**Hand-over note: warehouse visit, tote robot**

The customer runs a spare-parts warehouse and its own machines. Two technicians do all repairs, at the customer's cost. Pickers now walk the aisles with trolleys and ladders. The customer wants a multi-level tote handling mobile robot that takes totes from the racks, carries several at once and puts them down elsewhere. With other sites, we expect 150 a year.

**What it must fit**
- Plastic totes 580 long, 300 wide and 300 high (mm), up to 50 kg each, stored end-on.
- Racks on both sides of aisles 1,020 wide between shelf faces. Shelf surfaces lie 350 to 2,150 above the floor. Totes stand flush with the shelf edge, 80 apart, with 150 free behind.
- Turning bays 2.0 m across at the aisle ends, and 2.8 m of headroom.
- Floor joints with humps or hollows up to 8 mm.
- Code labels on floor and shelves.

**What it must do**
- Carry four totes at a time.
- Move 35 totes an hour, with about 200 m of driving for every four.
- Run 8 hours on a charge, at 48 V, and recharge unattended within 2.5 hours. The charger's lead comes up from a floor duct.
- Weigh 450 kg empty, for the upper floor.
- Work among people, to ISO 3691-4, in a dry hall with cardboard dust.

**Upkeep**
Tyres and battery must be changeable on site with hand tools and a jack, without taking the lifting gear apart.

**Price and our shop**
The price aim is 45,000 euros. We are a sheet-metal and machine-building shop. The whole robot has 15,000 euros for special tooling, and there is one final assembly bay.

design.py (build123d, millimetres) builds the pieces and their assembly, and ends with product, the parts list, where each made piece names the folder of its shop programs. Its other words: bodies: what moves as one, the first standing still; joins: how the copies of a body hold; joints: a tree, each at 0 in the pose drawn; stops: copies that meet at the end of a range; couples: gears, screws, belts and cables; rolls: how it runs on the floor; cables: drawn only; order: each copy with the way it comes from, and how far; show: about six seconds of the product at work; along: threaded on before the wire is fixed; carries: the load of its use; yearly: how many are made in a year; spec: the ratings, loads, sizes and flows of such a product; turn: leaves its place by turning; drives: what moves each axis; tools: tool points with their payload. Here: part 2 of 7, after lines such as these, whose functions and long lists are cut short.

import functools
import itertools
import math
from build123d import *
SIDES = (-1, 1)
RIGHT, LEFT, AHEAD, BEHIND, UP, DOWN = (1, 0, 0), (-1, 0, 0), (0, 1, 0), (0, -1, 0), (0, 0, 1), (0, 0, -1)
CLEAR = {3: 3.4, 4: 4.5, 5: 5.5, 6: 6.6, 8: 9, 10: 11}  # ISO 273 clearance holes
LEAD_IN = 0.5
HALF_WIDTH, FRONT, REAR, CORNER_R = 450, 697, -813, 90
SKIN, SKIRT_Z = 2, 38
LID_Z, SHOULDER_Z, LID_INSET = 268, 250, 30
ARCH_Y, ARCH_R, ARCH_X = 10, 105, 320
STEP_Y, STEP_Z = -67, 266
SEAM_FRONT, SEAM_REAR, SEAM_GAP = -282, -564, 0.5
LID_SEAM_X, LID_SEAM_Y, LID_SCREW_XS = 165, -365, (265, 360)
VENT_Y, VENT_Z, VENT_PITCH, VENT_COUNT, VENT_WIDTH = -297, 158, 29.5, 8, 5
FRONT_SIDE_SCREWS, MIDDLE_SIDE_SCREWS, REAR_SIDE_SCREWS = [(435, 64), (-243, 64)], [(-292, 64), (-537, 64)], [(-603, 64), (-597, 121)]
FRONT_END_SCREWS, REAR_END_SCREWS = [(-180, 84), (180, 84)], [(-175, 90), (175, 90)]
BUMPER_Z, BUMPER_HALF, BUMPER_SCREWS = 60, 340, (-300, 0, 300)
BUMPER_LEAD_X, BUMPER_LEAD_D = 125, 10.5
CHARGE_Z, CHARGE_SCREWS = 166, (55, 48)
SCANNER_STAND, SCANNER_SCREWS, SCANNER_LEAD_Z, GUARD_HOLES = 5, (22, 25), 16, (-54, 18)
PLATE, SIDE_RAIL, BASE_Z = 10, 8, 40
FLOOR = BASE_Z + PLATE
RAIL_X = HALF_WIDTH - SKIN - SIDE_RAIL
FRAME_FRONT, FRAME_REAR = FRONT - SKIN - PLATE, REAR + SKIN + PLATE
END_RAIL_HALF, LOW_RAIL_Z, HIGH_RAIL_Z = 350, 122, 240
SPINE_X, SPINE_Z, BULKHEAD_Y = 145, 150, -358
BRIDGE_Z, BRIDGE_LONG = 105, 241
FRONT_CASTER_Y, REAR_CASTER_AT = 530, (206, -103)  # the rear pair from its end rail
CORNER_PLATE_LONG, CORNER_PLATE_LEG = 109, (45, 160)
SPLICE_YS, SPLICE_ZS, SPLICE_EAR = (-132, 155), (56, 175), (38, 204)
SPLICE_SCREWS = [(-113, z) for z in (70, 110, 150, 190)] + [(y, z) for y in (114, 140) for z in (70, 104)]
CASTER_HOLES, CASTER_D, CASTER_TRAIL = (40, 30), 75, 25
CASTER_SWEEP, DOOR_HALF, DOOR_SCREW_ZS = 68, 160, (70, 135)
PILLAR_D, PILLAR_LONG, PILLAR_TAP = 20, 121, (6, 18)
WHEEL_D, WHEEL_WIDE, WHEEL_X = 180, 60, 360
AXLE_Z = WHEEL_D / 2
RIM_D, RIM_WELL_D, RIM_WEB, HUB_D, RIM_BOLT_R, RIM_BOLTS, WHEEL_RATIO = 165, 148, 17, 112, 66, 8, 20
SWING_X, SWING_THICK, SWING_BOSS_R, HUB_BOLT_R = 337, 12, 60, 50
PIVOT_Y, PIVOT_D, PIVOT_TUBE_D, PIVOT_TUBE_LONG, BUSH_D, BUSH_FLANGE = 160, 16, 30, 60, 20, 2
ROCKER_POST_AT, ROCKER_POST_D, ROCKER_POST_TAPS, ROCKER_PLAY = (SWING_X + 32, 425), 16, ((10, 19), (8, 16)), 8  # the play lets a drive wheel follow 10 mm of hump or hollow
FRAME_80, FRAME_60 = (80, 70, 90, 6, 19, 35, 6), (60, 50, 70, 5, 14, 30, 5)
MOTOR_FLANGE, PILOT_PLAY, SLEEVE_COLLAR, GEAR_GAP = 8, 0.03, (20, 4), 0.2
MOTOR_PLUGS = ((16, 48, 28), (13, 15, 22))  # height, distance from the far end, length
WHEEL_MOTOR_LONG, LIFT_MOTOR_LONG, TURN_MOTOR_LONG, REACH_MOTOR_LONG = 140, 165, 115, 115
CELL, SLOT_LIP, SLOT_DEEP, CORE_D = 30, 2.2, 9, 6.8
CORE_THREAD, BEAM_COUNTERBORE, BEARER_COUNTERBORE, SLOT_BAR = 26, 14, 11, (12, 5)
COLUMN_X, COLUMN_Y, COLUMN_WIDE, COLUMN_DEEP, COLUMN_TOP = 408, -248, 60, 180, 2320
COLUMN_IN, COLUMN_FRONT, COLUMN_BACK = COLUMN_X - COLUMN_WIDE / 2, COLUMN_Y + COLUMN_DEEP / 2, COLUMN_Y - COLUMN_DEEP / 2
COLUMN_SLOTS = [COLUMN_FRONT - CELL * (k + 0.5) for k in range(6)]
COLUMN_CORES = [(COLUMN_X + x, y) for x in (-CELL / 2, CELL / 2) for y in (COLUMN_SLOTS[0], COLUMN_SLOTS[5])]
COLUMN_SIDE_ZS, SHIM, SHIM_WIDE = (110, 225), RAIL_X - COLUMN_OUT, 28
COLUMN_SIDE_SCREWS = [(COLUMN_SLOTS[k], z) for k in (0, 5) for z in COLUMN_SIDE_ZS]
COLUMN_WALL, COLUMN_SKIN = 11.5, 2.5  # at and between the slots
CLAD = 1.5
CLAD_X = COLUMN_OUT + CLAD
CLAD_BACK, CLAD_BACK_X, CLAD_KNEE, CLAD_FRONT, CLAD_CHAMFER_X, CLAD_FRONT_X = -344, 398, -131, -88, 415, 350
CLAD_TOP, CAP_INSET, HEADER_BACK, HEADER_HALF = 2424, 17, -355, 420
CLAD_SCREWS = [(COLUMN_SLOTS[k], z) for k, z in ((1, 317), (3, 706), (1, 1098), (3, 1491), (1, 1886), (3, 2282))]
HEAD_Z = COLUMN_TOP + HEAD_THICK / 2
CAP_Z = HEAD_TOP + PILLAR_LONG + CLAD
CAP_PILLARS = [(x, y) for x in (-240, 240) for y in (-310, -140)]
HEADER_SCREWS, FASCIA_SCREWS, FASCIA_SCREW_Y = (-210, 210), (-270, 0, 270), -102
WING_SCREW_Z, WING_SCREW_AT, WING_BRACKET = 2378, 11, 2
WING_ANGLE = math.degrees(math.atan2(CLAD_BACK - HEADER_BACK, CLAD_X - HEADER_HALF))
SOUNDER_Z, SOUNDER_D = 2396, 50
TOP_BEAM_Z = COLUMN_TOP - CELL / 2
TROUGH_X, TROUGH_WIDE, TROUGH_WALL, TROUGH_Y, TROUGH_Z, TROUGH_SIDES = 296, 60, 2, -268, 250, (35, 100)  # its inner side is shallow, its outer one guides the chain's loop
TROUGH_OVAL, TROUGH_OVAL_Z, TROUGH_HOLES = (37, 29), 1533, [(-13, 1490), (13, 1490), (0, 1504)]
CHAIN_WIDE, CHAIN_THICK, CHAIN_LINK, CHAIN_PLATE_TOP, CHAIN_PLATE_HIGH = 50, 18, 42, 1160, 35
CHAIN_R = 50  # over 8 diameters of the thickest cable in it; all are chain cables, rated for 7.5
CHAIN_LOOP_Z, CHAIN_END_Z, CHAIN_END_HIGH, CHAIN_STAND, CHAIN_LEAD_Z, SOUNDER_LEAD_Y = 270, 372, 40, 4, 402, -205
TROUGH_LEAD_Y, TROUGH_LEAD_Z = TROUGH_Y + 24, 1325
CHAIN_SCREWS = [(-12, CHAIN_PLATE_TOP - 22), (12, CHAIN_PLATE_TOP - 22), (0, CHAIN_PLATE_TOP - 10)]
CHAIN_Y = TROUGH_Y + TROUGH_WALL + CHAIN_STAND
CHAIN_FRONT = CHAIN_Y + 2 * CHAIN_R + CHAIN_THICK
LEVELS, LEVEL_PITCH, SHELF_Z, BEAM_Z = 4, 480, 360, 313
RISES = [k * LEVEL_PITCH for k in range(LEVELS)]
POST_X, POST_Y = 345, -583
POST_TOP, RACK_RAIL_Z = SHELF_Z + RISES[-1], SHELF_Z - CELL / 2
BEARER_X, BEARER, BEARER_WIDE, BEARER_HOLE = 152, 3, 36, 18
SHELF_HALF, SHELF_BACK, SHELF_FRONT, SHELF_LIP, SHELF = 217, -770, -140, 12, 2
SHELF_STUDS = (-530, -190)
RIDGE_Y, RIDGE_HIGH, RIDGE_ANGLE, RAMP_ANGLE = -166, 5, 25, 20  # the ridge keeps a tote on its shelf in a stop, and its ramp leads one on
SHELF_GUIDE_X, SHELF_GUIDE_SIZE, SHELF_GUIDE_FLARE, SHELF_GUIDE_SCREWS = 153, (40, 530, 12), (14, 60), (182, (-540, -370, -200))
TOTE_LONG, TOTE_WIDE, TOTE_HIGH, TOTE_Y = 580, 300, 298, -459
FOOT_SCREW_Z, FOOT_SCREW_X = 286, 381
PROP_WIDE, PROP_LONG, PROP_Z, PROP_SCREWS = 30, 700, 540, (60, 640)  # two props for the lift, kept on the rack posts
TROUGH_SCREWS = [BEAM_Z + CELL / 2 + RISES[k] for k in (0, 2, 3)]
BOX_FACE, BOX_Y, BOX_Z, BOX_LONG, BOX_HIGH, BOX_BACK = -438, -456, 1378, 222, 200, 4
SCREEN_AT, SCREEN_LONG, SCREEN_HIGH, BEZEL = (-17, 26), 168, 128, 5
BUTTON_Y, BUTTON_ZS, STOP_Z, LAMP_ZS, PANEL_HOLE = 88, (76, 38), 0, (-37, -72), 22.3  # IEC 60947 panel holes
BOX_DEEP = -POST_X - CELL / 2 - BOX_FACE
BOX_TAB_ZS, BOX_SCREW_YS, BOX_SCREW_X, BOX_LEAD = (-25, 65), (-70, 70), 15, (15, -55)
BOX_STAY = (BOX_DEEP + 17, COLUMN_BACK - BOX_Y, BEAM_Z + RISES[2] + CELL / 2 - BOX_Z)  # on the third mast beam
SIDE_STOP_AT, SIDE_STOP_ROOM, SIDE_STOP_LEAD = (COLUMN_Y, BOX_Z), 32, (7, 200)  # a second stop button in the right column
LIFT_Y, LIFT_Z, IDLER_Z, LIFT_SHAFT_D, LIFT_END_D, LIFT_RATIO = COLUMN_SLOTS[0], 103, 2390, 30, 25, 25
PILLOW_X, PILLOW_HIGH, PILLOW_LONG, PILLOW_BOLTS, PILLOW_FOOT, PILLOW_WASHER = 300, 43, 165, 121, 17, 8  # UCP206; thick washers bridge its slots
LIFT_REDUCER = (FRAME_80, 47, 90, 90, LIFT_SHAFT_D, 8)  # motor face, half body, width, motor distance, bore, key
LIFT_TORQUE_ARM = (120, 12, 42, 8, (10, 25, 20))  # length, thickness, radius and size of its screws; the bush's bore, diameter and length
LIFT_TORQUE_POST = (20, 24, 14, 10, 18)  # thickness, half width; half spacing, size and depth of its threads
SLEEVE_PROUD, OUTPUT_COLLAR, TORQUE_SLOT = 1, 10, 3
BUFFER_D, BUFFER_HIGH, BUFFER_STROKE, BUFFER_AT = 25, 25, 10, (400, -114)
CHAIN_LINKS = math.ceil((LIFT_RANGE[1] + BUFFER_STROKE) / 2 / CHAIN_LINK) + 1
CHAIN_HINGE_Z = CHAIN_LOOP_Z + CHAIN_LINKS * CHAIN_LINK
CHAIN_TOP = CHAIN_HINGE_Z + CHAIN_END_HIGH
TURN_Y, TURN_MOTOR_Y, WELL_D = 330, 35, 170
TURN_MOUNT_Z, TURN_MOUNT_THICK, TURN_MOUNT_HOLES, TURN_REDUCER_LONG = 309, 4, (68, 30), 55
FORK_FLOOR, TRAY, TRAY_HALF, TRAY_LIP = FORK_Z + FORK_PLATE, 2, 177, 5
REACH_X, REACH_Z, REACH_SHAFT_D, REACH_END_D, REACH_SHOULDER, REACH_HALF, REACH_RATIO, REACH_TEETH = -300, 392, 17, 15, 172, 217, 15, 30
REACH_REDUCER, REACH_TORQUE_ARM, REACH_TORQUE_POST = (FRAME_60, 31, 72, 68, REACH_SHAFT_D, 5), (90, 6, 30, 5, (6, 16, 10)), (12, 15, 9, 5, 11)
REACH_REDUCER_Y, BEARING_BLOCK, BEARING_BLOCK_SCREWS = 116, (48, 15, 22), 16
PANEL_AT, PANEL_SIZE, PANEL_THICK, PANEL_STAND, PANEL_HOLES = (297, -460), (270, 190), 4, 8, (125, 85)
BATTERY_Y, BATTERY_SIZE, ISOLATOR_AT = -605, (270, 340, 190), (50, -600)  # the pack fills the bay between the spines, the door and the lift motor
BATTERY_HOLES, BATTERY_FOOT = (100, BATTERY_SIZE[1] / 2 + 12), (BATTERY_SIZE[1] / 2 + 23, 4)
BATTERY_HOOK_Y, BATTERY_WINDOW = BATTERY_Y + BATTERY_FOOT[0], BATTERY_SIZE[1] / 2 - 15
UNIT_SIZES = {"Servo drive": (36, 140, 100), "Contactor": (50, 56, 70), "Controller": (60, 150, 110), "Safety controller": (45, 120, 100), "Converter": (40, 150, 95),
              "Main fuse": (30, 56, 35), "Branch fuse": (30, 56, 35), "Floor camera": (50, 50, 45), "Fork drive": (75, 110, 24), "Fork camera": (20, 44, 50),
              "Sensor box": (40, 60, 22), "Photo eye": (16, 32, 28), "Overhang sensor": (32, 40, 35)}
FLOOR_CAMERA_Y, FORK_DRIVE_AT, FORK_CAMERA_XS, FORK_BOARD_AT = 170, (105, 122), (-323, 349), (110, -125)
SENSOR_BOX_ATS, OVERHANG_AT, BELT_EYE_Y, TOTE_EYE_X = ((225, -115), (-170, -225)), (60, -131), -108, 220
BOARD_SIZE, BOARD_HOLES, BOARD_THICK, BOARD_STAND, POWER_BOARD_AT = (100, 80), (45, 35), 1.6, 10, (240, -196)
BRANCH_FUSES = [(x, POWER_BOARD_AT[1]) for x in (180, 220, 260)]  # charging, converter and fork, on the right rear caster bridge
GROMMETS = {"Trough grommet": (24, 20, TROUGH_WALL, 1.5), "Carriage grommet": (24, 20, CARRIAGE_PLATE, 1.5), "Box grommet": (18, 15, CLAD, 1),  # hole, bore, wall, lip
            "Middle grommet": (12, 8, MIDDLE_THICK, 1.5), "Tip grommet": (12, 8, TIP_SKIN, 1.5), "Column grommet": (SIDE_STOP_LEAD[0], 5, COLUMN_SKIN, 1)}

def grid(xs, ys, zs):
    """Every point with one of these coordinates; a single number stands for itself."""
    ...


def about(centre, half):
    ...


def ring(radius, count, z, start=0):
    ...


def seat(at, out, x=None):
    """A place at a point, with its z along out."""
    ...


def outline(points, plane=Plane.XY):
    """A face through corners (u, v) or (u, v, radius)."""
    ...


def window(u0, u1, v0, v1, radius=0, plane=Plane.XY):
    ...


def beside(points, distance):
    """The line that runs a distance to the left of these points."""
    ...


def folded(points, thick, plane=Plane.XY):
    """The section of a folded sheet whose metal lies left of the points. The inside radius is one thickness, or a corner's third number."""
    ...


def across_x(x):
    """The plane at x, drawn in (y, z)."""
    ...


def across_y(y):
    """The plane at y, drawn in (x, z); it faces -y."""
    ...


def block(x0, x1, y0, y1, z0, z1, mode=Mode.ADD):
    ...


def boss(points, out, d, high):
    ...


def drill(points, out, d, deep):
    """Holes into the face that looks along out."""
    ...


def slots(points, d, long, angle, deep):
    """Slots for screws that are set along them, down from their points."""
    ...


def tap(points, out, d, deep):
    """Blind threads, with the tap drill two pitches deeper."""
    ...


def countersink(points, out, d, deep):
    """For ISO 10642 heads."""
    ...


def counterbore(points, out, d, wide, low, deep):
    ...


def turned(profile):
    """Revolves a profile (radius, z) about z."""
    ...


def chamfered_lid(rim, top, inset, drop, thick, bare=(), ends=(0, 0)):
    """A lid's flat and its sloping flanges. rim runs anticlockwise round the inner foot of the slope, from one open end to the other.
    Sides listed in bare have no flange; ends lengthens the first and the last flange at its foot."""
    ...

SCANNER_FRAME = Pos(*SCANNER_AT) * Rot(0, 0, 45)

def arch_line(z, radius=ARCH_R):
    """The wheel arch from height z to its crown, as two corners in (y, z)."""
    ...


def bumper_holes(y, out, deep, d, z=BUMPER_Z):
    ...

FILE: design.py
# ---------------------------------------------------------------- mast and rack profiles


def profile(across, along, voids=()):
    """A 30 series section of so many cells, with a T-slot in each outer cell face."""
    xs, ys = ([CELL * (k - (n - 1) / 2) for k in range(n)] for n in (across, along))
    half = [(4.1, -1), (4.1, SLOT_LIP), (8.25, SLOT_LIP, 0.5), (8.25, 5.5, 0.5), (4.5, SLOT_DEEP, 0.5)]
    slot = outline(half + [(-p[0], *p[1:]) for p in half[::-1]])
    mouths = [Pos(x, s * along * CELL / 2) * Rot(0, 0, 90 + 90 * s) for x in xs for s in SIDES] + [Pos(s * across * CELL / 2, y) * Rot(0, 0, 90 * s) for y in ys for s in SIDES]
    with BuildSketch() as sketch:
        RectangleRounded(across * CELL, along * CELL, 2)
        with Locations(*mouths):
            add(slot, mode=Mode.SUBTRACT)
        with Locations(*{(x, y) for x in (xs[0], xs[-1]) for y in (ys[0], ys[-1])}):
            Circle(CORE_D / 2, mode=Mode.SUBTRACT)
        for x, y, wide, deep in voids:
            with Locations((x, y)):
                RectangleRounded(wide, deep, 1.5, mode=Mode.SUBTRACT)
    return sketch.sketch


def end_threads(cores, z0, z1):
    """M8 in the cores at both ends."""
    drill([(x, y, z1) for x, y in cores], UP, 8, CORE_THREAD)
    drill([(x, y, z0) for x, y in cores], DOWN, 8, CORE_THREAD)


BEAM_SCREWS = [(COLUMN_SLOTS[5], z + rise) for rise in RISES for z in about(BEAM_Z, CELL / 2)] + [(COLUMN_SLOTS[k], TOP_BEAM_Z) for k in (2, 3)]


def column(side):
    room = COLUMN_WIDE - 2 * COLUMN_WALL
    voids = [(0, 0, room, COLUMN_DEEP - 50), (0, 0, 9.4, COLUMN_DEEP - 2 * COLUMN_SKIN), *((0, k * CELL, COLUMN_WIDE - 2 * COLUMN_SKIN, 9.4) for k in range(-2, 3))]
    with BuildPart() as part:
        extrude(Pos(0, 0, FLOOR) * profile(2, 6, voids), COLUMN_TOP - FLOOR, dir=UP)
        end_threads([(x - COLUMN_X, y - COLUMN_Y) for x, y in COLUMN_CORES], FLOOR, COLUMN_TOP)
        counterbore([(COLUMN_WIDE / 2, y - COLUMN_Y, z) for y, z in BEAM_SCREWS], RIGHT, 8, BEAM_COUNTERBORE, COLUMN_WIDE - COLUMN_WALL, COLUMN_WIDE)
        if side < 0:
            mirror(about=Plane.YZ, mode=Mode.REPLACE)
        else:  # room for the stop button, whose lead runs down inside
            drill([(COLUMN_WIDE / 2, 0, SIDE_STOP_AT[1])], RIGHT, SIDE_STOP_ROOM, COLUMN_WALL)
            drill([(-COLUMN_WIDE / 2, 0, SIDE_STOP_LEAD[1])], LEFT, SIDE_STOP_LEAD[0], COLUMN_WALL)
    return part.part


def make_left_column():
    return column(-1)


def make_right_column():
    return column(1)


def make_column_shim():
    """The portal drops between the side rails with this much room on each side. The shims are then picked, 1 to 3 thick, to fill what the welded frame leaves."""
    with BuildPart() as part:
        extrude(window(*about(0, SHIM_WIDE / 2), COLUMN_SIDE_ZS[0] - 15, STEP_Z - 6, 2, Plane.YZ), SHIM / 2, both=True)
        drill(grid(SHIM / 2, 0, COLUMN_SIDE_ZS), RIGHT, CLEAR[8], SHIM)
    return part.part


def make_mast_beam():
    with BuildPart() as part:
        extrude(profile(1, 2, [(0, 0, CELL - 5, 9.4)]), COLUMN_IN, both=True)
        end_threads([(0, y) for y in about(0, CELL / 2)], -COLUMN_IN, COLUMN_IN)
    return part.part


def make_rack_post():
    foot = BRIDGE_Z + PLATE
    with BuildPart() as part:
        extrude(Pos(0, 0, foot) * profile(1, 1), POST_TOP - foot, dir=UP)
        drill([(0, 0, foot)], DOWN, 8, CORE_THREAD)
        counterbore([(CELL / 2, 0, RACK_RAIL_Z + rise) for rise in RISES], RIGHT, 8, BEAM_COUNTERBORE, SLOT_DEEP, CELL)
    return part.part


def make_rack_rail():
    half = POST_X - CELL / 2
    with BuildPart() as part:
        extrude(profile(1, 1), half, both=True)
        end_threads([(0, 0)], -half, half)
        counterbore(grid(-CELL / 2, 0, about(0, BEARER_X)), LEFT, 6, BEARER_COUNTERBORE, SLOT_DEEP, CELL)
    return part.part


def make_post_foot():
    with BuildPart() as part:
        extrude(folded([(0, FOOT_SCREW_Z - LID_Z + 9), (0, 0), (FOOT_SCREW_X - POST_X - CELL / 2 + 9, 0)], SKIN, Plane.XZ), 12, both=True)
        drill([(SKIN, 0, FOOT_SCREW_Z - LID_Z)], RIGHT, CLEAR[5], SKIN)
        drill([(FOOT_SCREW_X - POST_X - CELL / 2, 0, SKIN)], UP, CLEAR[5], SKIN)
    return part.part


def make_lift_prop():
    """For tyre work it slips over a lower lift buffer, stands on the base plate and holds up the carriage's back. Its outer wall lets the screws' heads through."""
    half = PROP_WIDE / 2
    with BuildPart() as part:
        extrude(window(0, PROP_WIDE, -half, half), PROP_LONG)
        extrude(window(SKIN, PROP_WIDE - SKIN, *about(0, half - SKIN)), PROP_LONG, mode=Mode.SUBTRACT)
        drill(grid(SKIN, 0, PROP_SCREWS), RIGHT, CLEAR[5], SKIN)
        drill(grid(PROP_WIDE, 0, PROP_SCREWS), RIGHT, 12, SKIN)
    return part.part


def make_shelf_bearer():
    """Its screws lie at x = 0, and z is that of the lowest level. Its top is a channel, whose nose lies on the mast beam and bears a tote at its tip with 95 MPa."""
    web, lip, rail, bend = BEARER_HOLE + BEARER, BEARER_HOLE + BEARER - BEARER_WIDE, POST_Y + CELL / 2, 2 * BEARER
    low, high, nose, top = BEAM_Z - 27, BEAM_Z + 27, SHELF_FRONT - 10, SHELF_Z - bend
    over, tab = BEAM_Z + CELL, RACK_RAIL_Z - 10
    with BuildPart() as part:
        side = [(rail + bend, tab), (rail + 14, tab), (COLUMN_BACK - 14, low), (COLUMN_BACK - bend, low), (COLUMN_BACK - bend, over, over - high), (nose, over), (nose, top), (rail + bend, top)]
        extrude(outline(side, across_x(web)), -BEARER)
        extrude(folded([(web, top - 1), (web, SHELF_Z), (lip, SHELF_Z), (lip, over)], BEARER, across_y(nose)), nose - rail - 12)
        extrude(folded([(web, COLUMN_BACK - 10), (web, COLUMN_BACK), (lip, COLUMN_BACK)], BEARER, Plane.XY.offset(low)), high - low)
        extrude(folded([(lip, rail), (web, rail), (web, rail + 10)], BEARER, Plane.XY.offset(tab)), top - tab)
        drill(grid(0, COLUMN_BACK, about(BEAM_Z, CELL / 2)), AHEAD, CLEAR[6], BEARER)
        drill([(0, rail, RACK_RAIL_Z)], BEHIND, CLEAR[6], BEARER)
        drill(grid(0, SHELF_STUDS, SHELF_Z), UP, CLEAR[4], BEARER)
    return part.part


GUIDE_SCREWS = grid(SHELF_GUIDE_SCREWS[0], SHELF_GUIDE_SCREWS[1], 0)


def make_shelf():
    corner, crest = 2 * SHELF + 1, RIDGE_Y + RIDGE_HIGH / math.tan(math.radians(RIDGE_ANGLE))
    front = [(RIDGE_Y - 10, SHELF), (RIDGE_Y, SHELF), (crest, SHELF + RIDGE_HIGH), (SHELF_FRONT, SHELF + RIDGE_HIGH - (SHELF_FRONT - crest) * math.tan(math.radians(RAMP_ANGLE)))]
    with BuildPart() as part:
        sides = [(-SHELF_HALF, SHELF_LIP), (-SHELF_HALF, 0), (SHELF_HALF, 0), (SHELF_HALF, SHELF_LIP)]
        extrude(folded(sides, SHELF, across_y(RIDGE_Y - corner)), RIDGE_Y - SHELF_BACK - 2 * corner)
        extrude(folded([(SHELF_BACK, SHELF_LIP), (SHELF_BACK, 0), (SHELF_BACK + 10, 0)], SHELF, Plane.YZ), SHELF_HALF - corner, both=True)
        extrude(folded(front[::-1], SHELF, Plane.YZ), SHELF_HALF - corner, both=True)
        drill(grid(about(0, BEARER_X), SHELF_STUDS, SHELF), UP, 4, SHELF)  # for flush M4 studs
        drill([(s * x, y, SHELF) for s in SIDES for x, y, _ in GUIDE_SCREWS], UP, CLEAR[4], SHELF)
    return part.part


def make_shelf_guide():
    """It keeps a tote within 3 of the shelf's middle, where the arms can take it. Turned over, it fits the other side."""
    (wide, long, high), (flare, lead), front = SHELF_GUIDE_SIZE, SHELF_GUIDE_FLARE, RIDGE_Y - 4
    with BuildPart() as part:
        side = [(0, front - long), (wide, front - long), (wide, front), (flare, front), (0, front - lead, 50)]
        extrude(Pos(SHELF_GUIDE_X, 0) * outline(side), high / 2, both=True)
        drill(shifted(GUIDE_SCREWS, z=high / 2), UP, 4, high)
    return part.part


def make_tote():
    with BuildPart() as part:
        with BuildSketch():
            RectangleRounded(TOTE_WIDE, TOTE_LONG, 3)
        extrude(amount=TOTE_HIGH)
        with BuildSketch(Plane.XY.offset(4)):
            RectangleRounded(TOTE_WIDE - 7, TOTE_LONG - 7, 2)
        extrude(amount=TOTE_HIGH, mode=Mode.SUBTRACT)
    return part.part


# ---------------------------------------------------------------- mast cladding

CLAD_LINE = [(CLAD_X, CLAD_BACK), (CLAD_X, CLAD_KNEE), (CLAD_CHAMFER_X, CLAD_FRONT)]
WING_FRAME = Pos(HEADER_HALF, HEADER_BACK) * Rot(0, 0, WING_ANGLE) * Pos(WING_SCREW_AT, 0)


def column_cover(side):
    low = STEP_Z + 1
    with BuildPart() as part:
        line = [(CLAD_BACK_X, CLAD_BACK), CLAD_LINE[0], *((x, y, 8 * CLAD) for x, y in CLAD_LINE[1:]), (CLAD_FRONT_X, CLAD_FRONT)]  # the chamfer's edges are rolled
        extrude(folded(line, CLAD, Plane.XY.offset(low)), CLAD_TOP - low)
        block(CLAD_BACK_X, CLAD_X, CLAD_BACK, CLAD_BACK + 3 * CLAD, COLUMN_TOP - 1.5, CLAD_TOP, Mode.SUBTRACT)
        drill([(CLAD_X, y, z) for y, z in [*CLAD_SCREWS, (COLUMN_SLOTS[2], HEAD_Z)]], RIGHT, CLEAR[5], CLAD)
        if side < 0:
            drill([(-BOX_FACE - BOX_LEAD[0], CLAD_BACK, BOX_Z + BOX_LEAD[1])], BEHIND, 20, CLAD)  # control box lead
            mirror(about=Plane.YZ, mode=Mode.REPLACE)
        else:
            drill([(CLAD_X, *SIDE_STOP_AT)], RIGHT, PANEL_HOLE, CLAD)  # stop button
    return part.part


def make_left_column_cover():
    return column_cover(-1)


def make_right_column_cover():
    return column_cover(1)


def make_header_cap():
    rim = beside([(CLAD_X, CLAD_BACK + 2), *CLAD_LINE[1:], *((-x, y) for x, y in CLAD_LINE[:0:-1]), (-CLAD_X, CLAD_BACK + 2)], CLAD - 0.2)
    with BuildPart() as part:
        chamfered_lid(rim, CAP_Z, CAP_INSET, CAP_Z - CLAD_TOP - 0.2, CLAD)
        block(*about(0, HEADER_HALF - 2), HEADER_BACK + CLAD + 0.2, CLAD_BACK + 2, CAP_Z - CLAD, CAP_Z)
        drill([(x, y, CAP_Z) for x, y in CAP_PILLARS], UP, CLEAR[6], CLAD)
    return part.part


def make_header_fascia():
    low = COLUMN_TOP - CLAD
    with BuildPart() as part:
        extrude(folded([(FASCIA_SCREW_Y - 9, low), (CLAD_FRONT, low), (CLAD_FRONT, CLAD_TOP)], CLAD, Plane.YZ), CLAD_FRONT_X - SEAM_GAP, both=True)
        drill([(0, CLAD_FRONT, SOUNDER_Z)], AHEAD, PANEL_HOLE, CLAD)
        drill(grid(FASCIA_SCREWS, FASCIA_SCREW_Y, low), DOWN, CLEAR[5], CLAD)
    return part.part


def make_header_back():
    low, wing = COLUMN_TOP - 1, math.hypot(CLAD_X - HEADER_HALF, CLAD_BACK - HEADER_BACK)
    with BuildPart() as part:
        line = [(-CLAD_X, CLAD_BACK), (-HEADER_HALF, HEADER_BACK), (HEADER_HALF, HEADER_BACK), (CLAD_X, CLAD_BACK)]
        extrude(folded(line, CLAD, Plane.XY.offset(low)), CAP_Z - low)
        corner = [(2 - WING_SCREW_AT, CAP_Z), (wing - WING_SCREW_AT, CLAD_TOP), (wing, CLAD_TOP), (wing, CAP_Z)]
        extrude(WING_FRAME * outline(corner, Plane.XZ), 2 * CLAD, both=True, mode=Mode.SUBTRACT)
        screw = seat((WING_FRAME * Pos(0, 0, WING_SCREW_Z)).position, WING_FRAME.y_axis.direction * -1)
        drill([screw.position], screw.z_axis.direction, CLEAR[4], CLAD)
        drill([(HEADER_SCREWS[1], HEADER_BACK, HEAD_Z + 2)], BEHIND, CLEAR[4], CLAD)
        split(bisect_by=Plane.YZ, keep=Keep.TOP)
        mirror(about=Plane.YZ)
    return part.part


def chain_trough(side):
    """Its back lies at y = 0."""
    half, (inner, outer) = TROUGH_WIDE / 2, TROUGH_SIDES
    with BuildPart() as part:
        extrude(folded([(-half, inner), (-half, 0), (half, 0), (half, outer)], TROUGH_WALL, Plane.XY.offset(TROUGH_Z)), COLUMN_TOP - CELL - 0.5 - TROUGH_Z)
        extrude(window(*about(0, half - 9), BEAM_Z + CELL + 5, CHAIN_PLATE_TOP - CHAIN_PLATE_HIGH, 6.5, Plane.XZ), -TROUGH_WALL, mode=Mode.SUBTRACT)
        extrude(window(*about(0, TROUGH_OVAL[0] / 2), *about(TROUGH_OVAL_Z, TROUGH_OVAL[1] / 2), TROUGH_OVAL[1] / 2, Plane.XZ), -TROUGH_WALL, mode=Mode.SUBTRACT)
        drill(grid(0, 0, TROUGH_SCREWS), BEHIND, CLEAR[5], TROUGH_WALL)
        drill([(x, 0, z) for x, z in CHAIN_SCREWS + TROUGH_HOLES], BEHIND, CLEAR[5], TROUGH_WALL)
        drill([(half, TROUGH_LEAD_Y - TROUGH_Y, TROUGH_LEAD_Z)], RIGHT, GROMMETS["Trough grommet"][0], TROUGH_WALL)  # cable way
        if side < 0:
            mirror(about=Plane.YZ, mode=Mode.REPLACE)
    return part.part


def make_left_chain_trough():
    return chain_trough(-1)


def make_right_chain_trough():
    return chain_trough(1)


def make_chain_plate():
    with BuildPart() as part:
        extrude(window(*about(0, CHAIN_WIDE / 2), CHAIN_PLATE_TOP - CHAIN_PLATE_HIGH, CHAIN_PLATE_TOP, 2, Plane.XZ), SKIN)
        drill([(x, 0, z) for x, z in CHAIN_SCREWS], AHEAD, CLEAR[5], SKIN)
    return part.part


def make_drag_chain():
    """It hangs from the top of its steel fixed bracket, free of the strap below, and its front run rises with the carriage."""
    half, outer = CHAIN_WIDE / 2, CHAIN_R + CHAIN_THICK / 2

    def loop(inset, past):
        line = [(CHAIN_Y + inset, CHAIN_TOP + past), (CHAIN_Y + inset, CHAIN_LOOP_Z - outer + inset, CHAIN_R - CHAIN_THICK / 2 + inset),
                (CHAIN_FRONT - inset, CHAIN_LOOP_Z - outer + inset, CHAIN_R - CHAIN_THICK / 2 + inset), (CHAIN_FRONT - inset, CHAIN_END_Z + past)]
        return folded(line, CHAIN_THICK - 2 * inset, Plane.YZ)

    with BuildPart() as part:
        extrude(loop(0, 0), half, both=True)
        extrude(loop(3, 1), half - 4, both=True, mode=Mode.SUBTRACT)
        joints = [CHAIN_HINGE_Z - k * CHAIN_LINK for k in range(CHAIN_LINKS)]
        with Locations(*grid(0, CHAIN_Y, joints)):
            Box(CHAIN_WIDE, 2, 1.5, mode=Mode.SUBTRACT)
        with Locations(*grid(0, CHAIN_Y + CHAIN_THICK, [z + CHAIN_LINK / 2 for z in joints[1:]])):
            Box(CHAIN_WIDE, 16, 14, mode=Mode.SUBTRACT)
        block(-half, half, CHAIN_Y - CHAIN_STAND, CHAIN_Y - 0.2, CHAIN_PLATE_TOP - CHAIN_PLATE_HIGH + 1, CHAIN_TOP)
        block(-half, half, CHAIN_Y - CHAIN_STAND, CHAIN_Y + 3, CHAIN_HINGE_Z + 2, CHAIN_TOP)
        tapped("Drag chain")
    return part.part


# ---------------------------------------------------------------- control box, about the middle of its face


def make_control_box():
    deep, long, high, radius = BOX_DEEP - BOX_BACK, BOX_LONG / 2, BOX_HIGH / 2, 3
    corner = radius + CLAD + 0.5
    with BuildPart() as part:
        extrude(folded([(deep, high), (0, high, radius), (0, -high, radius), (deep, -high)], CLAD, Plane.XZ), long - corner, both=True)
        extrude(folded([(deep, long), (0, long, radius), (0, -long, radius), (deep, -long)], CLAD), high - corner, both=True)
        for s in SIDES:
            block(corner + 1, deep, s * long, s * (long - CLAD), -high, high)
            block(corner + 1, deep, *about(0, long - CLAD - 0.2), s * high, s * (high - CLAD))
        extrude(window(*about(SCREEN_AT[0], SCREEN_LONG / 2 - 9), *about(SCREEN_AT[1], SCREEN_HIGH / 2 - 9), 2, Plane.YZ), CLAD, mode=Mode.SUBTRACT)
        drill(grid(0, about(SCREEN_AT[0], SCREEN_LONG / 2 - 16), about(SCREEN_AT[1], SCREEN_HIGH / 2 - 4.5)), LEFT, CLEAR[3], CLAD)
        drill(grid(0, BUTTON_Y, [*BUTTON_ZS, STOP_Z, *LAMP_ZS]), LEFT, PANEL_HOLE, CLAD)
        drill(grid(BOX_DEEP - BOX_SCREW_X, BOX_SCREW_YS, high), UP, CLEAR[4], BOX_HIGH)
        drill([(BOX_LEAD[0], long, BOX_LEAD[1])], AHEAD, GROMMETS["Box grommet"][0], CLAD)  # lead
    return part.part


def make_control_box_back():
    long, high, post = BOX_LONG / 2, BOX_HIGH / 2 - CLAD, POST_Y - BOX_Y
    tab, bend = BOX_SCREW_YS[1] + 15, 2 * BOX_BACK
    with BuildPart() as part:
        line = [(BOX_DEEP - BOX_SCREW_X - 9, -high), (BOX_DEEP, -high), (BOX_DEEP, high), (BOX_DEEP - BOX_SCREW_X - 9, high)]
        extrude(folded(line, BOX_BACK, Plane.XZ), tab, both=True)
        block(BOX_DEEP - BOX_BACK, BOX_DEEP, -long, long - 2, *about(0, high - bend - 1))
        stay = [(BOX_DEEP, tab + 5), (BOX_DEEP, BOX_STAY[1] - BOX_BACK), (BOX_STAY[0] + 9, BOX_STAY[1] - BOX_BACK)]
        extrude(folded(stay, BOX_BACK, Plane.XY.offset(-high)), 30)  # takes a blow on the stop button
        drill([BOX_STAY], AHEAD, CLEAR[5], BOX_BACK)
        extrude(window(post - 13, 0, BOX_TAB_ZS[0] - 15, BOX_TAB_ZS[1] + 15, 4, across_x(BOX_DEEP)), -BOX_BACK)
        drill(grid(BOX_DEEP, post, BOX_TAB_ZS), RIGHT, CLEAR[5], BOX_BACK)
        drill(grid(BOX_DEEP - BOX_SCREW_X, BOX_SCREW_YS, high), UP, 4, BOX_HIGH)
    return part.part


def make_screen():
    with BuildPart() as part:
        with BuildSketch():
            RectangleRounded(SCREEN_LONG, SCREEN_HIGH, 3)
        extrude(amount=BEZEL)
        with BuildSketch():
            RectangleRounded(SCREEN_LONG - 20, SCREEN_HIGH - 20, 2)
        extrude(amount=-34)
        tapped("Screen")
    return part.part


def panel_unit(head):
    """A 22 mm panel unit: its head stands on z = 0, its threaded barrel and contacts lie below."""
    with BuildPart() as part:
        turned([(0, -40), (10, -40), (10, -16), (11, -16), (11, 0), *head, (0, head[-1][1])])
    return part.part


def make_button():
    return panel_unit([(15, 0), (15, 8), (14, 10), (11.5, 10), (11.5, 13), (10.5, 14)])


def make_stop_button():
    return panel_unit([(15, 0), (15, 5), (11, 5), (11, 9), (17.5, 9), (17.5, 16), (15, 19)])


def make_lamp():
    return panel_unit([(12.5, 0), (12.5, 1), (11, 2)])


def make_sounder():
    return panel_unit([(SOUNDER_D / 2, 0), (SOUNDER_D / 2, 5), (SOUNDER_D / 2 - 3, 8), (14, 8), (12, 5), (8, 5), (6, 7)])


def make_ring_nut():
    with BuildPart() as part:
        with BuildSketch():
            RegularPolygon(13.5, 8, major_radius=False, rotation=22.5)
            Circle(11, mode=Mode.SUBTRACT)
        extrude(amount=5)
    return part.part


# ---------------------------------------------------------------- welded frame

CORNERS = [Pos(0, y, BRIDGE_Z + PLATE / 2) * Rot(*turn) for y, turn in ((FRAME_FRONT, (0, 180, 0)), (FRAME_FRONT, (0, 0, 0)), (FRAME_REAR, (0, 0, 180)), (FRAME_REAR, (180, 0, 0)))]
CASTERS = [Vector(s * SWING_X, FRONT_CASTER_Y) for s in SIDES] + [(corner * Pos(*REAR_CASTER_AT)).position for corner in CORNERS[2:]]
GUARD_FEET = [(SCANNER_FRAME * Pos(GUARD_HOLES[0], v)).position for v in about(0, GUARD_HOLES[1])]
PILLOW_SCREWS = grid(about(0, PILLOW_X), about(LIFT_Y, PILLOW_BOLTS / 2), FLOOR)
PANEL_SCREWS = [(s * PANEL_AT[0] + x, PANEL_AT[1] + y, FLOOR) for s in SIDES for x, y, _ in grid(about(0, PANEL_HOLES[0]), about(0, PANEL_HOLES[1]), 0)]
BATTERY_SCREWS = grid(about(0, BATTERY_HOLES[0]), BATTERY_Y - BATTERY_HOLES[1], FLOOR)
DOOR_SCREWS = grid(about(0, SPINE_X + PLATE / 2), FRAME_REAR - PLATE, DOOR_SCREW_ZS)

BOARD_POINTS = grid(about(0, BOARD_HOLES[0]), about(0, BOARD_HOLES[1]), 0)
UNIT_FOOT = 3
LIFT_FRAME = seat((0, LIFT_Y, LIFT_Z), AHEAD, LEFT)
REACH_FRAME = seat((REACH_X, REACH_REDUCER_Y, REACH_Z), LEFT, BEHIND)
LIFT_POST_AT = Pos(LIFT_REDUCER[2] / 2 + LIFT_TORQUE_ARM[4][2] + SLEEVE_PROUD, LIFT_Y + LIFT_TORQUE_ARM[0], FLOOR)
REACH_POST_AT = Pos(REACH_X + REACH_TORQUE_ARM[0], REACH_REDUCER_Y + REACH_REDUCER[2] / 2 + REACH_TORQUE_ARM[4][2] + SLEEVE_PROUD, FORK_FLOOR) * Rot(0, 0, 90)


def shifted(points, x=0, y=0, z=0):
    return [(p[0] + x, p[1] + y, p[2] + z) for p in points]


def carried(frame, points):
    return [tuple((frame * Pos(*p)).position) for p in points]


def unit_feet(name):
    return grid(0, about(0, UNIT_SIZES[name][1] / 2 + 6), 0)


def feet(units):
    return [p for name, places in units.items() for place in places for p in carried(place, unit_feet(name))]


def torque_post_feet(sizes, z=0):
    return grid(sizes[0] / 2, about(0, sizes[2]), z)


def make_base_plate():
    with BuildPart() as part:
        with BuildSketch():
            add(window(-RAIL_X, RAIL_X, FRAME_REAR, FRAME_FRONT, CORNER_R - SKIN - PLATE))
            for s in SIDES:
                wheel = [(RAIL_X + 1, 90), (SWING_X - 12, 90, 8), (SWING_X - 12, 62, 8), (SPINE_X + 25, 62, 8), (SPINE_X + 25, -62, 8), (SWING_X - 12, -62, 8), (SWING_X - 12, -90, 8), (RAIL_X + 1, -90)]
                add(outline([(s * p[0], *p[1:]) for p in wheel]), mode=Mode.SUBTRACT)
                for end, way in ((FRAME_FRONT, -1), (FRAME_REAR, 1)):
                    add(window(s * (SPINE_X + 22), s * 385, end + way * 35, end + way * (BRIDGE_LONG - 8), 20), mode=Mode.SUBTRACT)
                add(window(s * (SPINE_X + 25), s * 280, PIVOT_Y + 65, FRAME_FRONT - BRIDGE_LONG - 25, 20), mode=Mode.SUBTRACT)
            with Locations(*[(c.X, c.Y) for c in CASTERS]):
                Circle(CASTER_SWEEP + 2, mode=Mode.SUBTRACT)
            for back, front, half in ((*about(BATTERY_Y, BATTERY_WINDOW), 85), (BATTERY_HOOK_Y + 32, -245, SPINE_X - 25), (240, FRAME_FRONT - 45, SPINE_X - 25)):
                add(window(-half, half, back, front, 20), mode=Mode.SUBTRACT)
            with Locations((0, TURN_MOTOR_Y)):
                Circle(WELL_D / 2, mode=Mode.SUBTRACT)
            with Locations((0, FLOOR_CAMERA_Y)):
                Circle(20, mode=Mode.SUBTRACT)
        extrude(amount=PLATE)
        for d, points in ((CLEAR[8], [(s * x, y) for s in SIDES for x, y in COLUMN_CORES]), (CLEAR[6], [(s * BUFFER_AT[0], BUFFER_AT[1]) for s in SIDES]),
                          (CLEAR[10], [(s * ROCKER_POST_AT[0], ROCKER_POST_AT[1]) for s in SIDES]), (10, PILLOW_SCREWS), (8, BATTERY_SCREWS),
                          (5, PANEL_SCREWS), (4, shifted(unit_feet("Floor camera"), y=FLOOR_CAMERA_Y) + shifted(unit_feet("Sensor box"), *SENSOR_BOX_ATS[0]))):
            drill([(p[0], p[1], PLATE) for p in points], UP, d, PLATE)
        slots(carried(LIFT_POST_AT, torque_post_feet(LIFT_TORQUE_POST, -BASE_Z)), LIFT_TORQUE_POST[3], TORQUE_SLOT, 90, PLATE)
    return part.part


def side_rail(side):
    """A tyre comes off outward through its opening."""
    back, front, crown, opening = REAR + CORNER_R + 8, FRONT - CORNER_R - 7, ARCH_R - 2 * SKIN, WHEEL_D / 2 + 2
    with BuildPart() as part:
        with BuildSketch(Plane.YZ):
            add(outline([(back, BASE_Z), (front, BASE_Z), (front, LOW_RAIL_Z, 5), *arch_line(LOW_RAIL_Z, crown), (STEP_Y - 6, AXLE_Z + crown, 5), (STEP_Y - 6, STEP_Z - 6, 5),
                         (CLAD_BACK + 3, STEP_Z - 6, 5), (CLAD_BACK + 3, HIGH_RAIL_Z, 5), (back, HIGH_RAIL_Z, 5)]))
            add(window(SEAM_REAR + 20, BULKHEAD_Y - 12, VENT_Z - 60, VENT_Z + 60, 10), mode=Mode.SUBTRACT)
            SlotCenterToCenter(WHEEL_D, 2 * opening, rotation=90, mode=Mode.SUBTRACT)
        extrude(amount=SIDE_RAIL)
        drill([(SIDE_RAIL, y, z) for y, z in FRONT_SIDE_SCREWS + MIDDLE_SIDE_SCREWS + REAR_SIDE_SCREWS], RIGHT, 5, SIDE_RAIL)
        countersink([(SIDE_RAIL, y, z) for y, z in COLUMN_SIDE_SCREWS + SPLICE_SCREWS], RIGHT, 8, SIDE_RAIL)
        if side < 0:
            mirror(about=Plane.YZ, mode=Mode.REPLACE)
    return part.part


def make_left_side_rail():
    return side_rail(-1)


def make_right_side_rail():
    return side_rail(1)


def make_rail_splice():
    """It bridges a side rail's opening from inside. With the robot on a jack it slides forward and lifts out, and leaves the rim's screws free."""
    (back, front), (low, high), (ear, top) = SPLICE_YS, SPLICE_ZS, SPLICE_EAR
    with BuildPart() as part:
        side = [(back, low, 3), (front, low, 3), (front, LOW_RAIL_Z, 5), (100, LOW_RAIL_Z, 10), (55, high, 10), (back + ear + 14, high, 10), (back + ear, top, 5), (back, top, 5)]
        extrude(outline(side, Plane.YZ), SIDE_RAIL / 2, both=True)
        drill([(SIDE_RAIL / 2, y, z) for y, z in SPLICE_SCREWS], RIGHT, 8, SIDE_RAIL)
    return part.part


def make_front_rail():
    with BuildPart() as part:
        extrude(window(-END_RAIL_HALF, END_RAIL_HALF, BASE_Z, LOW_RAIL_Z, 3, Plane.XZ), -PLATE)
        drill([(x, PLATE, z) for x, z in FRONT_END_SCREWS], AHEAD, 5, PLATE)
        bumper_holes(PLATE, AHEAD, PLATE, 5)
    return part.part


def make_rear_rail():
    with BuildPart() as part:
        with BuildSketch(Plane.XZ):
            add(window(-END_RAIL_HALF, END_RAIL_HALF, BASE_Z, HIGH_RAIL_Z, 3))
            add(window(*about(0, DOOR_HALF + 0.5), FLOOR, HIGH_RAIL_Z + 1), mode=Mode.SUBTRACT)
            for s in SIDES:
                add(window(s * (DOOR_HALF + 25), s * (END_RAIL_HALF - 25), BRIDGE_Z + 35, HIGH_RAIL_Z - 22, 12), mode=Mode.SUBTRACT)
        extrude(amount=PLATE)
        drill([(x, -PLATE, z) for x, z in REAR_END_SCREWS], BEHIND, 5, PLATE)
        bumper_holes(-PLATE, BEHIND, PLATE, 5)
    return part.part


def make_battery_door():
    """The battery slides out backward once this is off."""
    with BuildPart() as part:
        with BuildSketch(Plane.XZ):
            add(window(-DOOR_HALF, DOOR_HALF, FLOOR + 0.5, HIGH_RAIL_Z, 3))
            with Locations((0, CHARGE_Z)):
                Circle(25, mode=Mode.SUBTRACT)
        extrude(amount=PLATE)
        bumper_holes(-PLATE, BEHIND, PLATE, 5)
        block(*about(BUMPER_LEAD_X, BUMPER_LEAD_D / 2), -PLATE, 0, FLOOR, BUMPER_Z, Mode.SUBTRACT)  # open below, so that the bumper's lead stays behind
        drill(grid(about(0, CHARGE_SCREWS[0]), -PLATE, about(CHARGE_Z, CHARGE_SCREWS[1])), BEHIND, 6, PLATE)
        countersink(shifted(DOOR_SCREWS, y=-FRAME_REAR), BEHIND, 5, PLATE)
    return part.part


def make_battery_hook():
    """The battery's front foot slides under it, as far as y = 0."""
    gap = BATTERY_FOOT[1] + 0.5
    with BuildPart() as part:
        extrude(outline([(0.5, 0), (20, 0), (20, 18, 5), (-12, 18, 3), (-12, gap + 2.5), (-8, gap), (0.5, gap)], Plane.YZ), PLATE / 2, both=True)
    return part.part


def make_spine():
    notch = LIFT_SHAFT_D / 2 + 5
    with BuildPart() as part:
        with BuildSketch(Plane.YZ):
            add(outline([(FRAME_REAR, FLOOR), (FRAME_FRONT, FLOOR), (FRAME_FRONT, LOW_RAIL_Z), (FRAME_FRONT - 35, SPINE_Z, 10), (LIFT_Y + notch, SPINE_Z, 4), (LIFT_Y + notch, LIFT_Z - notch, notch),
                         (LIFT_Y - notch, LIFT_Z - notch, notch), (LIFT_Y - notch, SPINE_Z, 4), (FRAME_REAR, SPINE_Z)]))
            with Locations(*[(y, 100) for y in (-440, -290, 100, 240, 370)]):  # cable ways
                SlotOverall(90, 44, mode=Mode.SUBTRACT)
            add(window(*about(CASTERS[2].Y, 50), BASE_Z - 5, CASTER_D + 5, 12), mode=Mode.SUBTRACT)  # room for the rear caster's wheel to swing round
        extrude(amount=PLATE)
        tap(grid(PLATE / 2, FRAME_REAR, DOOR_SCREW_ZS), BEHIND, 5, 12)
    return part.part


def make_bulkhead():
    top = LID_Z - SKIN
    with BuildPart() as part:
        with BuildSketch(Plane.XZ):
            add(outline([(SPINE_X + PLATE, FLOOR), (RAIL_X, FLOOR), (RAIL_X, HIGH_RAIL_Z), (392, HIGH_RAIL_Z, 5), (392, top, 3), (250, top, 5), (SPINE_X + PLATE, SPINE_Z)]))
            add(window(240, 360, 120, 215, 15), mode=Mode.SUBTRACT)  # cable way
        extrude(amount=-PLATE)
        tap(grid(LID_SCREW_XS, PLATE / 2, top), UP, 5, 10)
    return part.part


def make_caster_bridge():
    with BuildPart() as part:
        extrude(outline([(SPINE_X + PLATE, -BRIDGE_LONG), (RAIL_X, -BRIDGE_LONG), (RAIL_X, 0, CORNER_R - SKIN - PLATE), (SPINE_X + PLATE, 0)]), PLATE / 2, both=True)
        top = PLATE / 2
        drill(grid(about(REAR_CASTER_AT[0], CASTER_HOLES[0]), about(REAR_CASTER_AT[1], CASTER_HOLES[1]), top), UP, 8, PLATE)  # one plate serves both rear corners
        drill([(p.X, p.Y, top) for p in GUARD_FEET], UP, CLEAR[6], PLATE)
        drill([(POST_X, FRAME_REAR - POST_Y, top)], UP, CLEAR[8], PLATE)
        drill(shifted(BOARD_POINTS, *POWER_BOARD_AT, top), UP, 3, PLATE)
        drill([p for at in BRANCH_FUSES for p in shifted(unit_feet("Branch fuse"), *at, top)], UP, 4, PLATE)
    return part.part


def make_corner_plate():
    """It ties a front corner round the rocker's end; the right one carries the scanner."""
    inner, leg, (wide, long) = SPINE_X + PLATE, RAIL_X - CORNER_PLATE_LEG[0], CORNER_PLATE_LEG
    with BuildPart() as part:
        edge = [(inner, -CORNER_PLATE_LONG), (leg, -CORNER_PLATE_LONG, 5), (leg, -long, wide / 3), (RAIL_X, -long), (RAIL_X, 0, CORNER_R - SKIN - PLATE), (inner, 0)]
        extrude(outline(edge), PLATE / 2, both=True)
        drill([(p.X, p.Y, PLATE / 2) for p in GUARD_FEET], UP, CLEAR[6], PLATE)
    return part.part


def make_pivot_lug():
    with BuildPart() as part:
        extrude(outline([(-35, FLOOR - AXLE_Z), (35, FLOOR - AXLE_Z), (20, 24, 18), (-20, 24, 18)], Plane.YZ), PLATE / 2, both=True)
        drill([(PLATE / 2, 0, 0)], RIGHT, PIVOT_D + 0.2, PLATE)
    return part.part


def make_pillow_pad():
    with BuildPart() as part:
        with BuildSketch():
            RectangleRounded(48, PILLOW_LONG, 5)
            with GridLocations(0, PILLOW_BOLTS, 1, 2):
                Circle(CLEAR[10] / 2, mode=Mode.SUBTRACT)
        extrude(amount=LIFT_Z - PILLOW_HIGH - FLOOR)
    return part.part


def post(d, long, low, high):
    """A round post with a thread (size, depth) in each end."""
    with BuildPart() as part:
        Cylinder(d / 2, long, align=(Align.CENTER, Align.CENTER, Align.MIN))
        chamfer(part.edges().filter_by(GeomType.CIRCLE), LEAD_IN)
        tap([(0, 0, 0)], DOWN, *low)
        if high:
            tap([(0, 0, long)], UP, *high)
    return part.part


def make_pillar():
    return post(PILLAR_D, PILLAR_LONG, PILLAR_TAP, PILLAR_TAP)


# ---------------------------------------------------------------- motors and reducers


def face_screws(frame, z):
    return ring(frame[2] / 2, 4, z, 45)


def keyed(d, key, z0, z1, mode=Mode.ADD, play=0.0):
    """A shaft along z with its DIN 6885 key toward +y, or the bore for it."""
    with Locations((0, 0, (z0 + z1) / 2)):
        Cylinder(d / 2, z1 - z0, mode=mode)
    block(*about(0, key / 2 + play), 0, d / 2 + 0.4 * key + 2 * play, z0, z1, mode)


def servo_case(frame, long):
    """Flange face at z = 0, with the brake and encoder at the far end and the plugs on +x."""
    size, pilot, _, screw = frame[:4]
    half, cut = size / 2, size * 0.32
    with BuildPart() as part:
        extrude(window(-half, half, -half, half, 4), -MOTOR_FLANGE)
        octagon = [(half, half - cut), (half - cut, half), (cut - half, half), (-half, half - cut), (-half, cut - half), (cut - half, -half), (half - cut, -half), (half, cut - half)]
        extrude(outline(octagon), -long)
        boss([(0, 0, 0)], UP, pilot, 3)
        for high, place, plug_long in MOTOR_PLUGS:
            block(half, half + high, *about(0, plug_long / 2 - 2), *about(place - long, plug_long / 2))
        drill(face_screws(frame, 0), UP, CLEAR[screw], MOTOR_FLANGE)
        drill([(0, 0, 3)], UP, size * 0.5 + 0.6, long * 0.6 + 3)
    return part.part


def servo_rotor(frame, long):
    size, _, _, _, shaft, reach, key = frame
    with BuildPart() as part:
        boss([(0, 0, 2.5)], DOWN, size * 0.5, long * 0.6 + 2)
        boss([(0, 0, 0)], UP, shaft, reach)
        keyed(shaft, key, 8, reach)
    return part.part


def reducer_input(frame, long):
    """The keyed sleeve and first pinion, about the motor's flange face."""
    shaft, reach, key = frame[4:]
    with BuildPart() as part:
        boss([(0, 0, 10)], UP, shaft + 14, long - 10)
        boss([(0, 0, SLEEVE_COLLAR[0])], UP, shaft + 20, SLEEVE_COLLAR[1])
        keyed(shaft, key, 10, reach + 1, Mode.SUBTRACT)
    return part.part


def sleeve_room(frame, face, long):
    """In a reducer whose motor stands on z = face."""
    drill([(0, 0, face)], DOWN, frame[4] + 14.6, long)
    drill([(0, 0, face + SLEEVE_COLLAR[0] - 0.1)], DOWN, frame[4] + 20.6, SLEEVE_COLLAR[1] + 0.2)


def make_wheel_motor():
    return servo_case(FRAME_80, WHEEL_MOTOR_LONG)


def make_wheel_rotor():
    return servo_rotor(FRAME_80, WHEEL_MOTOR_LONG)


def make_lift_motor():
    return servo_case(FRAME_80, LIFT_MOTOR_LONG)


def make_lift_rotor():
    return servo_rotor(FRAME_80, LIFT_MOTOR_LONG)


def make_turn_motor():
    return servo_case(FRAME_60, TURN_MOTOR_LONG)


def make_turn_rotor():
    return servo_rotor(FRAME_60, TURN_MOTOR_LONG)


def make_reach_motor():
    return servo_case(FRAME_60, REACH_MOTOR_LONG)


def make_reach_rotor():
    return servo_rotor(FRAME_60, REACH_MOTOR_LONG)


HUB_FLANGE = WHEEL_X - SWING_X - SWING_THICK / 2


def make_hub_reducer():
    with BuildPart() as part:
        turned([(17, -3), (FRAME_80[1] / 2, -3), (FRAME_80[1] / 2, 0), (58, 0), (58, 8.5), (45, 8.5), (45, 55), (17, 55)])
        sleeve_room(FRAME_80, -SWING_THICK, SWING_THICK)
        tapped("Hub reducer")
    return part.part


def make_hub_sun():
    return reducer_input(FRAME_80, SWING_THICK + 55)


def make_hub():
    end = HUB_FLANGE + WHEEL_WIDE
    with BuildPart() as part:
        turned([(45.1, 9), (RIM_BOLT_R + 8, 9), (RIM_BOLT_R + 8, HUB_FLANGE), (HUB_D / 2, HUB_FLANGE), (HUB_D / 2, end - 1), (HUB_D / 2 - 1, end), (46, end), (45, end + 2), (0, end + 2), (0, 55.5), (45.1, 55.5)])
        tapped("Hub")
    return part.part


def angle_reducer(name, sizes):
    """Hollow output along x, motor on -z, the torque arm's face on -x."""
    frame, half, wide, motor, bore, _ = sizes
    with BuildPart() as part:
        extrude(window(-half, half, -half, half, 4, Plane.YZ), wide / 2, both=True)
        extrude(window(*about(0, frame[0] / 2), *about(0, frame[0] / 2), 4, Plane.XY.offset(-motor)), motor - half + 4)
        drill([(wide / 2, 0, 0)], RIGHT, bore + 16.2, wide)
        drill([(0, 0, -motor)], DOWN, frame[1], 4)
        sleeve_room(frame, -motor, motor)
        tapped(name)
    return part.part


def angle_input(sizes):
    return reducer_input(sizes[0], sizes[3] - sizes[4] / 2 - 8 - GEAR_GAP)


def collar_screw(sizes, arm):
    """The mouth of the set screw that places a reducer along its shaft."""
    return (0, sizes[4] / 2 + 11, sizes[2] / 2 + arm[1] + OUTPUT_COLLAR / 2)


def hollow_output(name, sizes, arm):
    """Its set collar reaches through the torque arm, on +z."""
    _, _, wide, _, bore, key = sizes
    end = wide / 2 + arm[1] + OUTPUT_COLLAR
    with BuildPart() as part:
        Cylinder(bore / 2 + 8, wide + 4)
        boss([(0, 0, -wide / 2 - 2)], UP, bore + 22, 1.9)
        boss([(0, 0, end)], DOWN, bore + 22, end - wide / 2 - 0.1)
        keyed(bore, key, -wide / 2 - 2, wide / 2, Mode.SUBTRACT)
        drill([(0, 0, end)], UP, bore, end)
        tapped(name)
    return part.part


def torque_screws(arm, z):
    return ring(arm[2], 4, z, 45)


def torque_arm(sizes, arm):
    """It lies on the reducer at z = 0, and reaches along x."""
    long, thick, radius, screw, (_, bush, _) = arm
    half, eye = round(radius / math.sqrt(2) + 1.5 * screw), bush / 2 + screw
    with BuildPart() as part:
        with BuildSketch():
            add(outline([(-half, -half, screw), (half, -half, half), (long + eye, -eye, eye), (long + eye, eye, eye), (half, half, half), (-half, half, screw)]))
            Circle(sizes[4] / 2 + 12, mode=Mode.SUBTRACT)
        extrude(amount=thick)
        drill(torque_screws(arm, thick), UP, CLEAR[screw], thick)
        drill([(long, 0, thick)], UP, bush, thick)
    return part.part


def torque_bush(arm):
    """Rubber between two steel sleeves. The outer one starts at z = 0, and is pressed into a reamed H7 bore."""
    bore, outside, long = arm[4]
    with BuildPart() as part:
        shell, sleeve, hole = outside / 2 + 0.02, 0.75 * bore, bore / 2 + 0.1
        turned([(hole, -SLEEVE_PROUD), (sleeve, -SLEEVE_PROUD), (sleeve, 0), (shell - LEAD_IN, 0), (shell, LEAD_IN), (shell, long), (sleeve, long), (sleeve, long + SLEEVE_PROUD), (hole, long + SLEEVE_PROUD)])
    return part.part


def torque_post(sizes, arm, high):
    """It stands on z = 0, with the bush against x = 0. It is screwed down through slots where the arm has put it, so the bush carries no load at rest."""
    thick, half, _, screw, deep = sizes
    top = high + 1.5 * arm[4][0]
    with BuildPart() as part:
        extrude(outline([(-half, 0), (half, 0), (half, top, half / 2), (-half, top, half / 2)], Plane.YZ), thick)
        drill([(thick, 0, high)], RIGHT, arm[4][0], thick)
        tap(torque_post_feet(sizes), DOWN, screw, deep)
    return part.part


def make_lift_reducer():
    return angle_reducer("Lift reducer", LIFT_REDUCER)


def make_lift_input():
    return angle_input(LIFT_REDUCER)


def make_lift_output():
    return hollow_output("Lift output", LIFT_REDUCER, LIFT_TORQUE_ARM)


def make_lift_torque_arm():
    return torque_arm(LIFT_REDUCER, LIFT_TORQUE_ARM)


def make_lift_torque_post():
    return torque_post(LIFT_TORQUE_POST, LIFT_TORQUE_ARM, LIFT_Z - FLOOR)


def make_reach_reducer():
    return angle_reducer("Reach reducer", REACH_REDUCER)


def make_reach_input():
    return angle_input(REACH_REDUCER)


def make_reach_output():
    return hollow_output("Reach output", REACH_REDUCER, REACH_TORQUE_ARM)


def make_reach_torque_arm():
    return torque_arm(REACH_REDUCER, REACH_TORQUE_ARM)


def make_reach_torque_post():
    return torque_post(REACH_TORQUE_POST, REACH_TORQUE_ARM, REACH_Z - FORK_FLOOR)


def make_turn_reducer():
    half = FRAME_60[0] / 2
    with BuildPart() as part:
        extrude(window(-half, half, -half, half, 4), -TURN_REDUCER_LONG)
        boss([(0, 0, 0)], UP, FRAME_60[1], 3)
        sleeve_room(FRAME_60, -TURN_REDUCER_LONG, TURN_REDUCER_LONG + 3)
        drill([(0, 0, -TURN_REDUCER_LONG)], DOWN, FRAME_60[1], 4)
        tapped("Turn reducer")
    return part.part


def make_turn_input():
    return reducer_input(FRAME_60, 37 - GEAR_GAP)
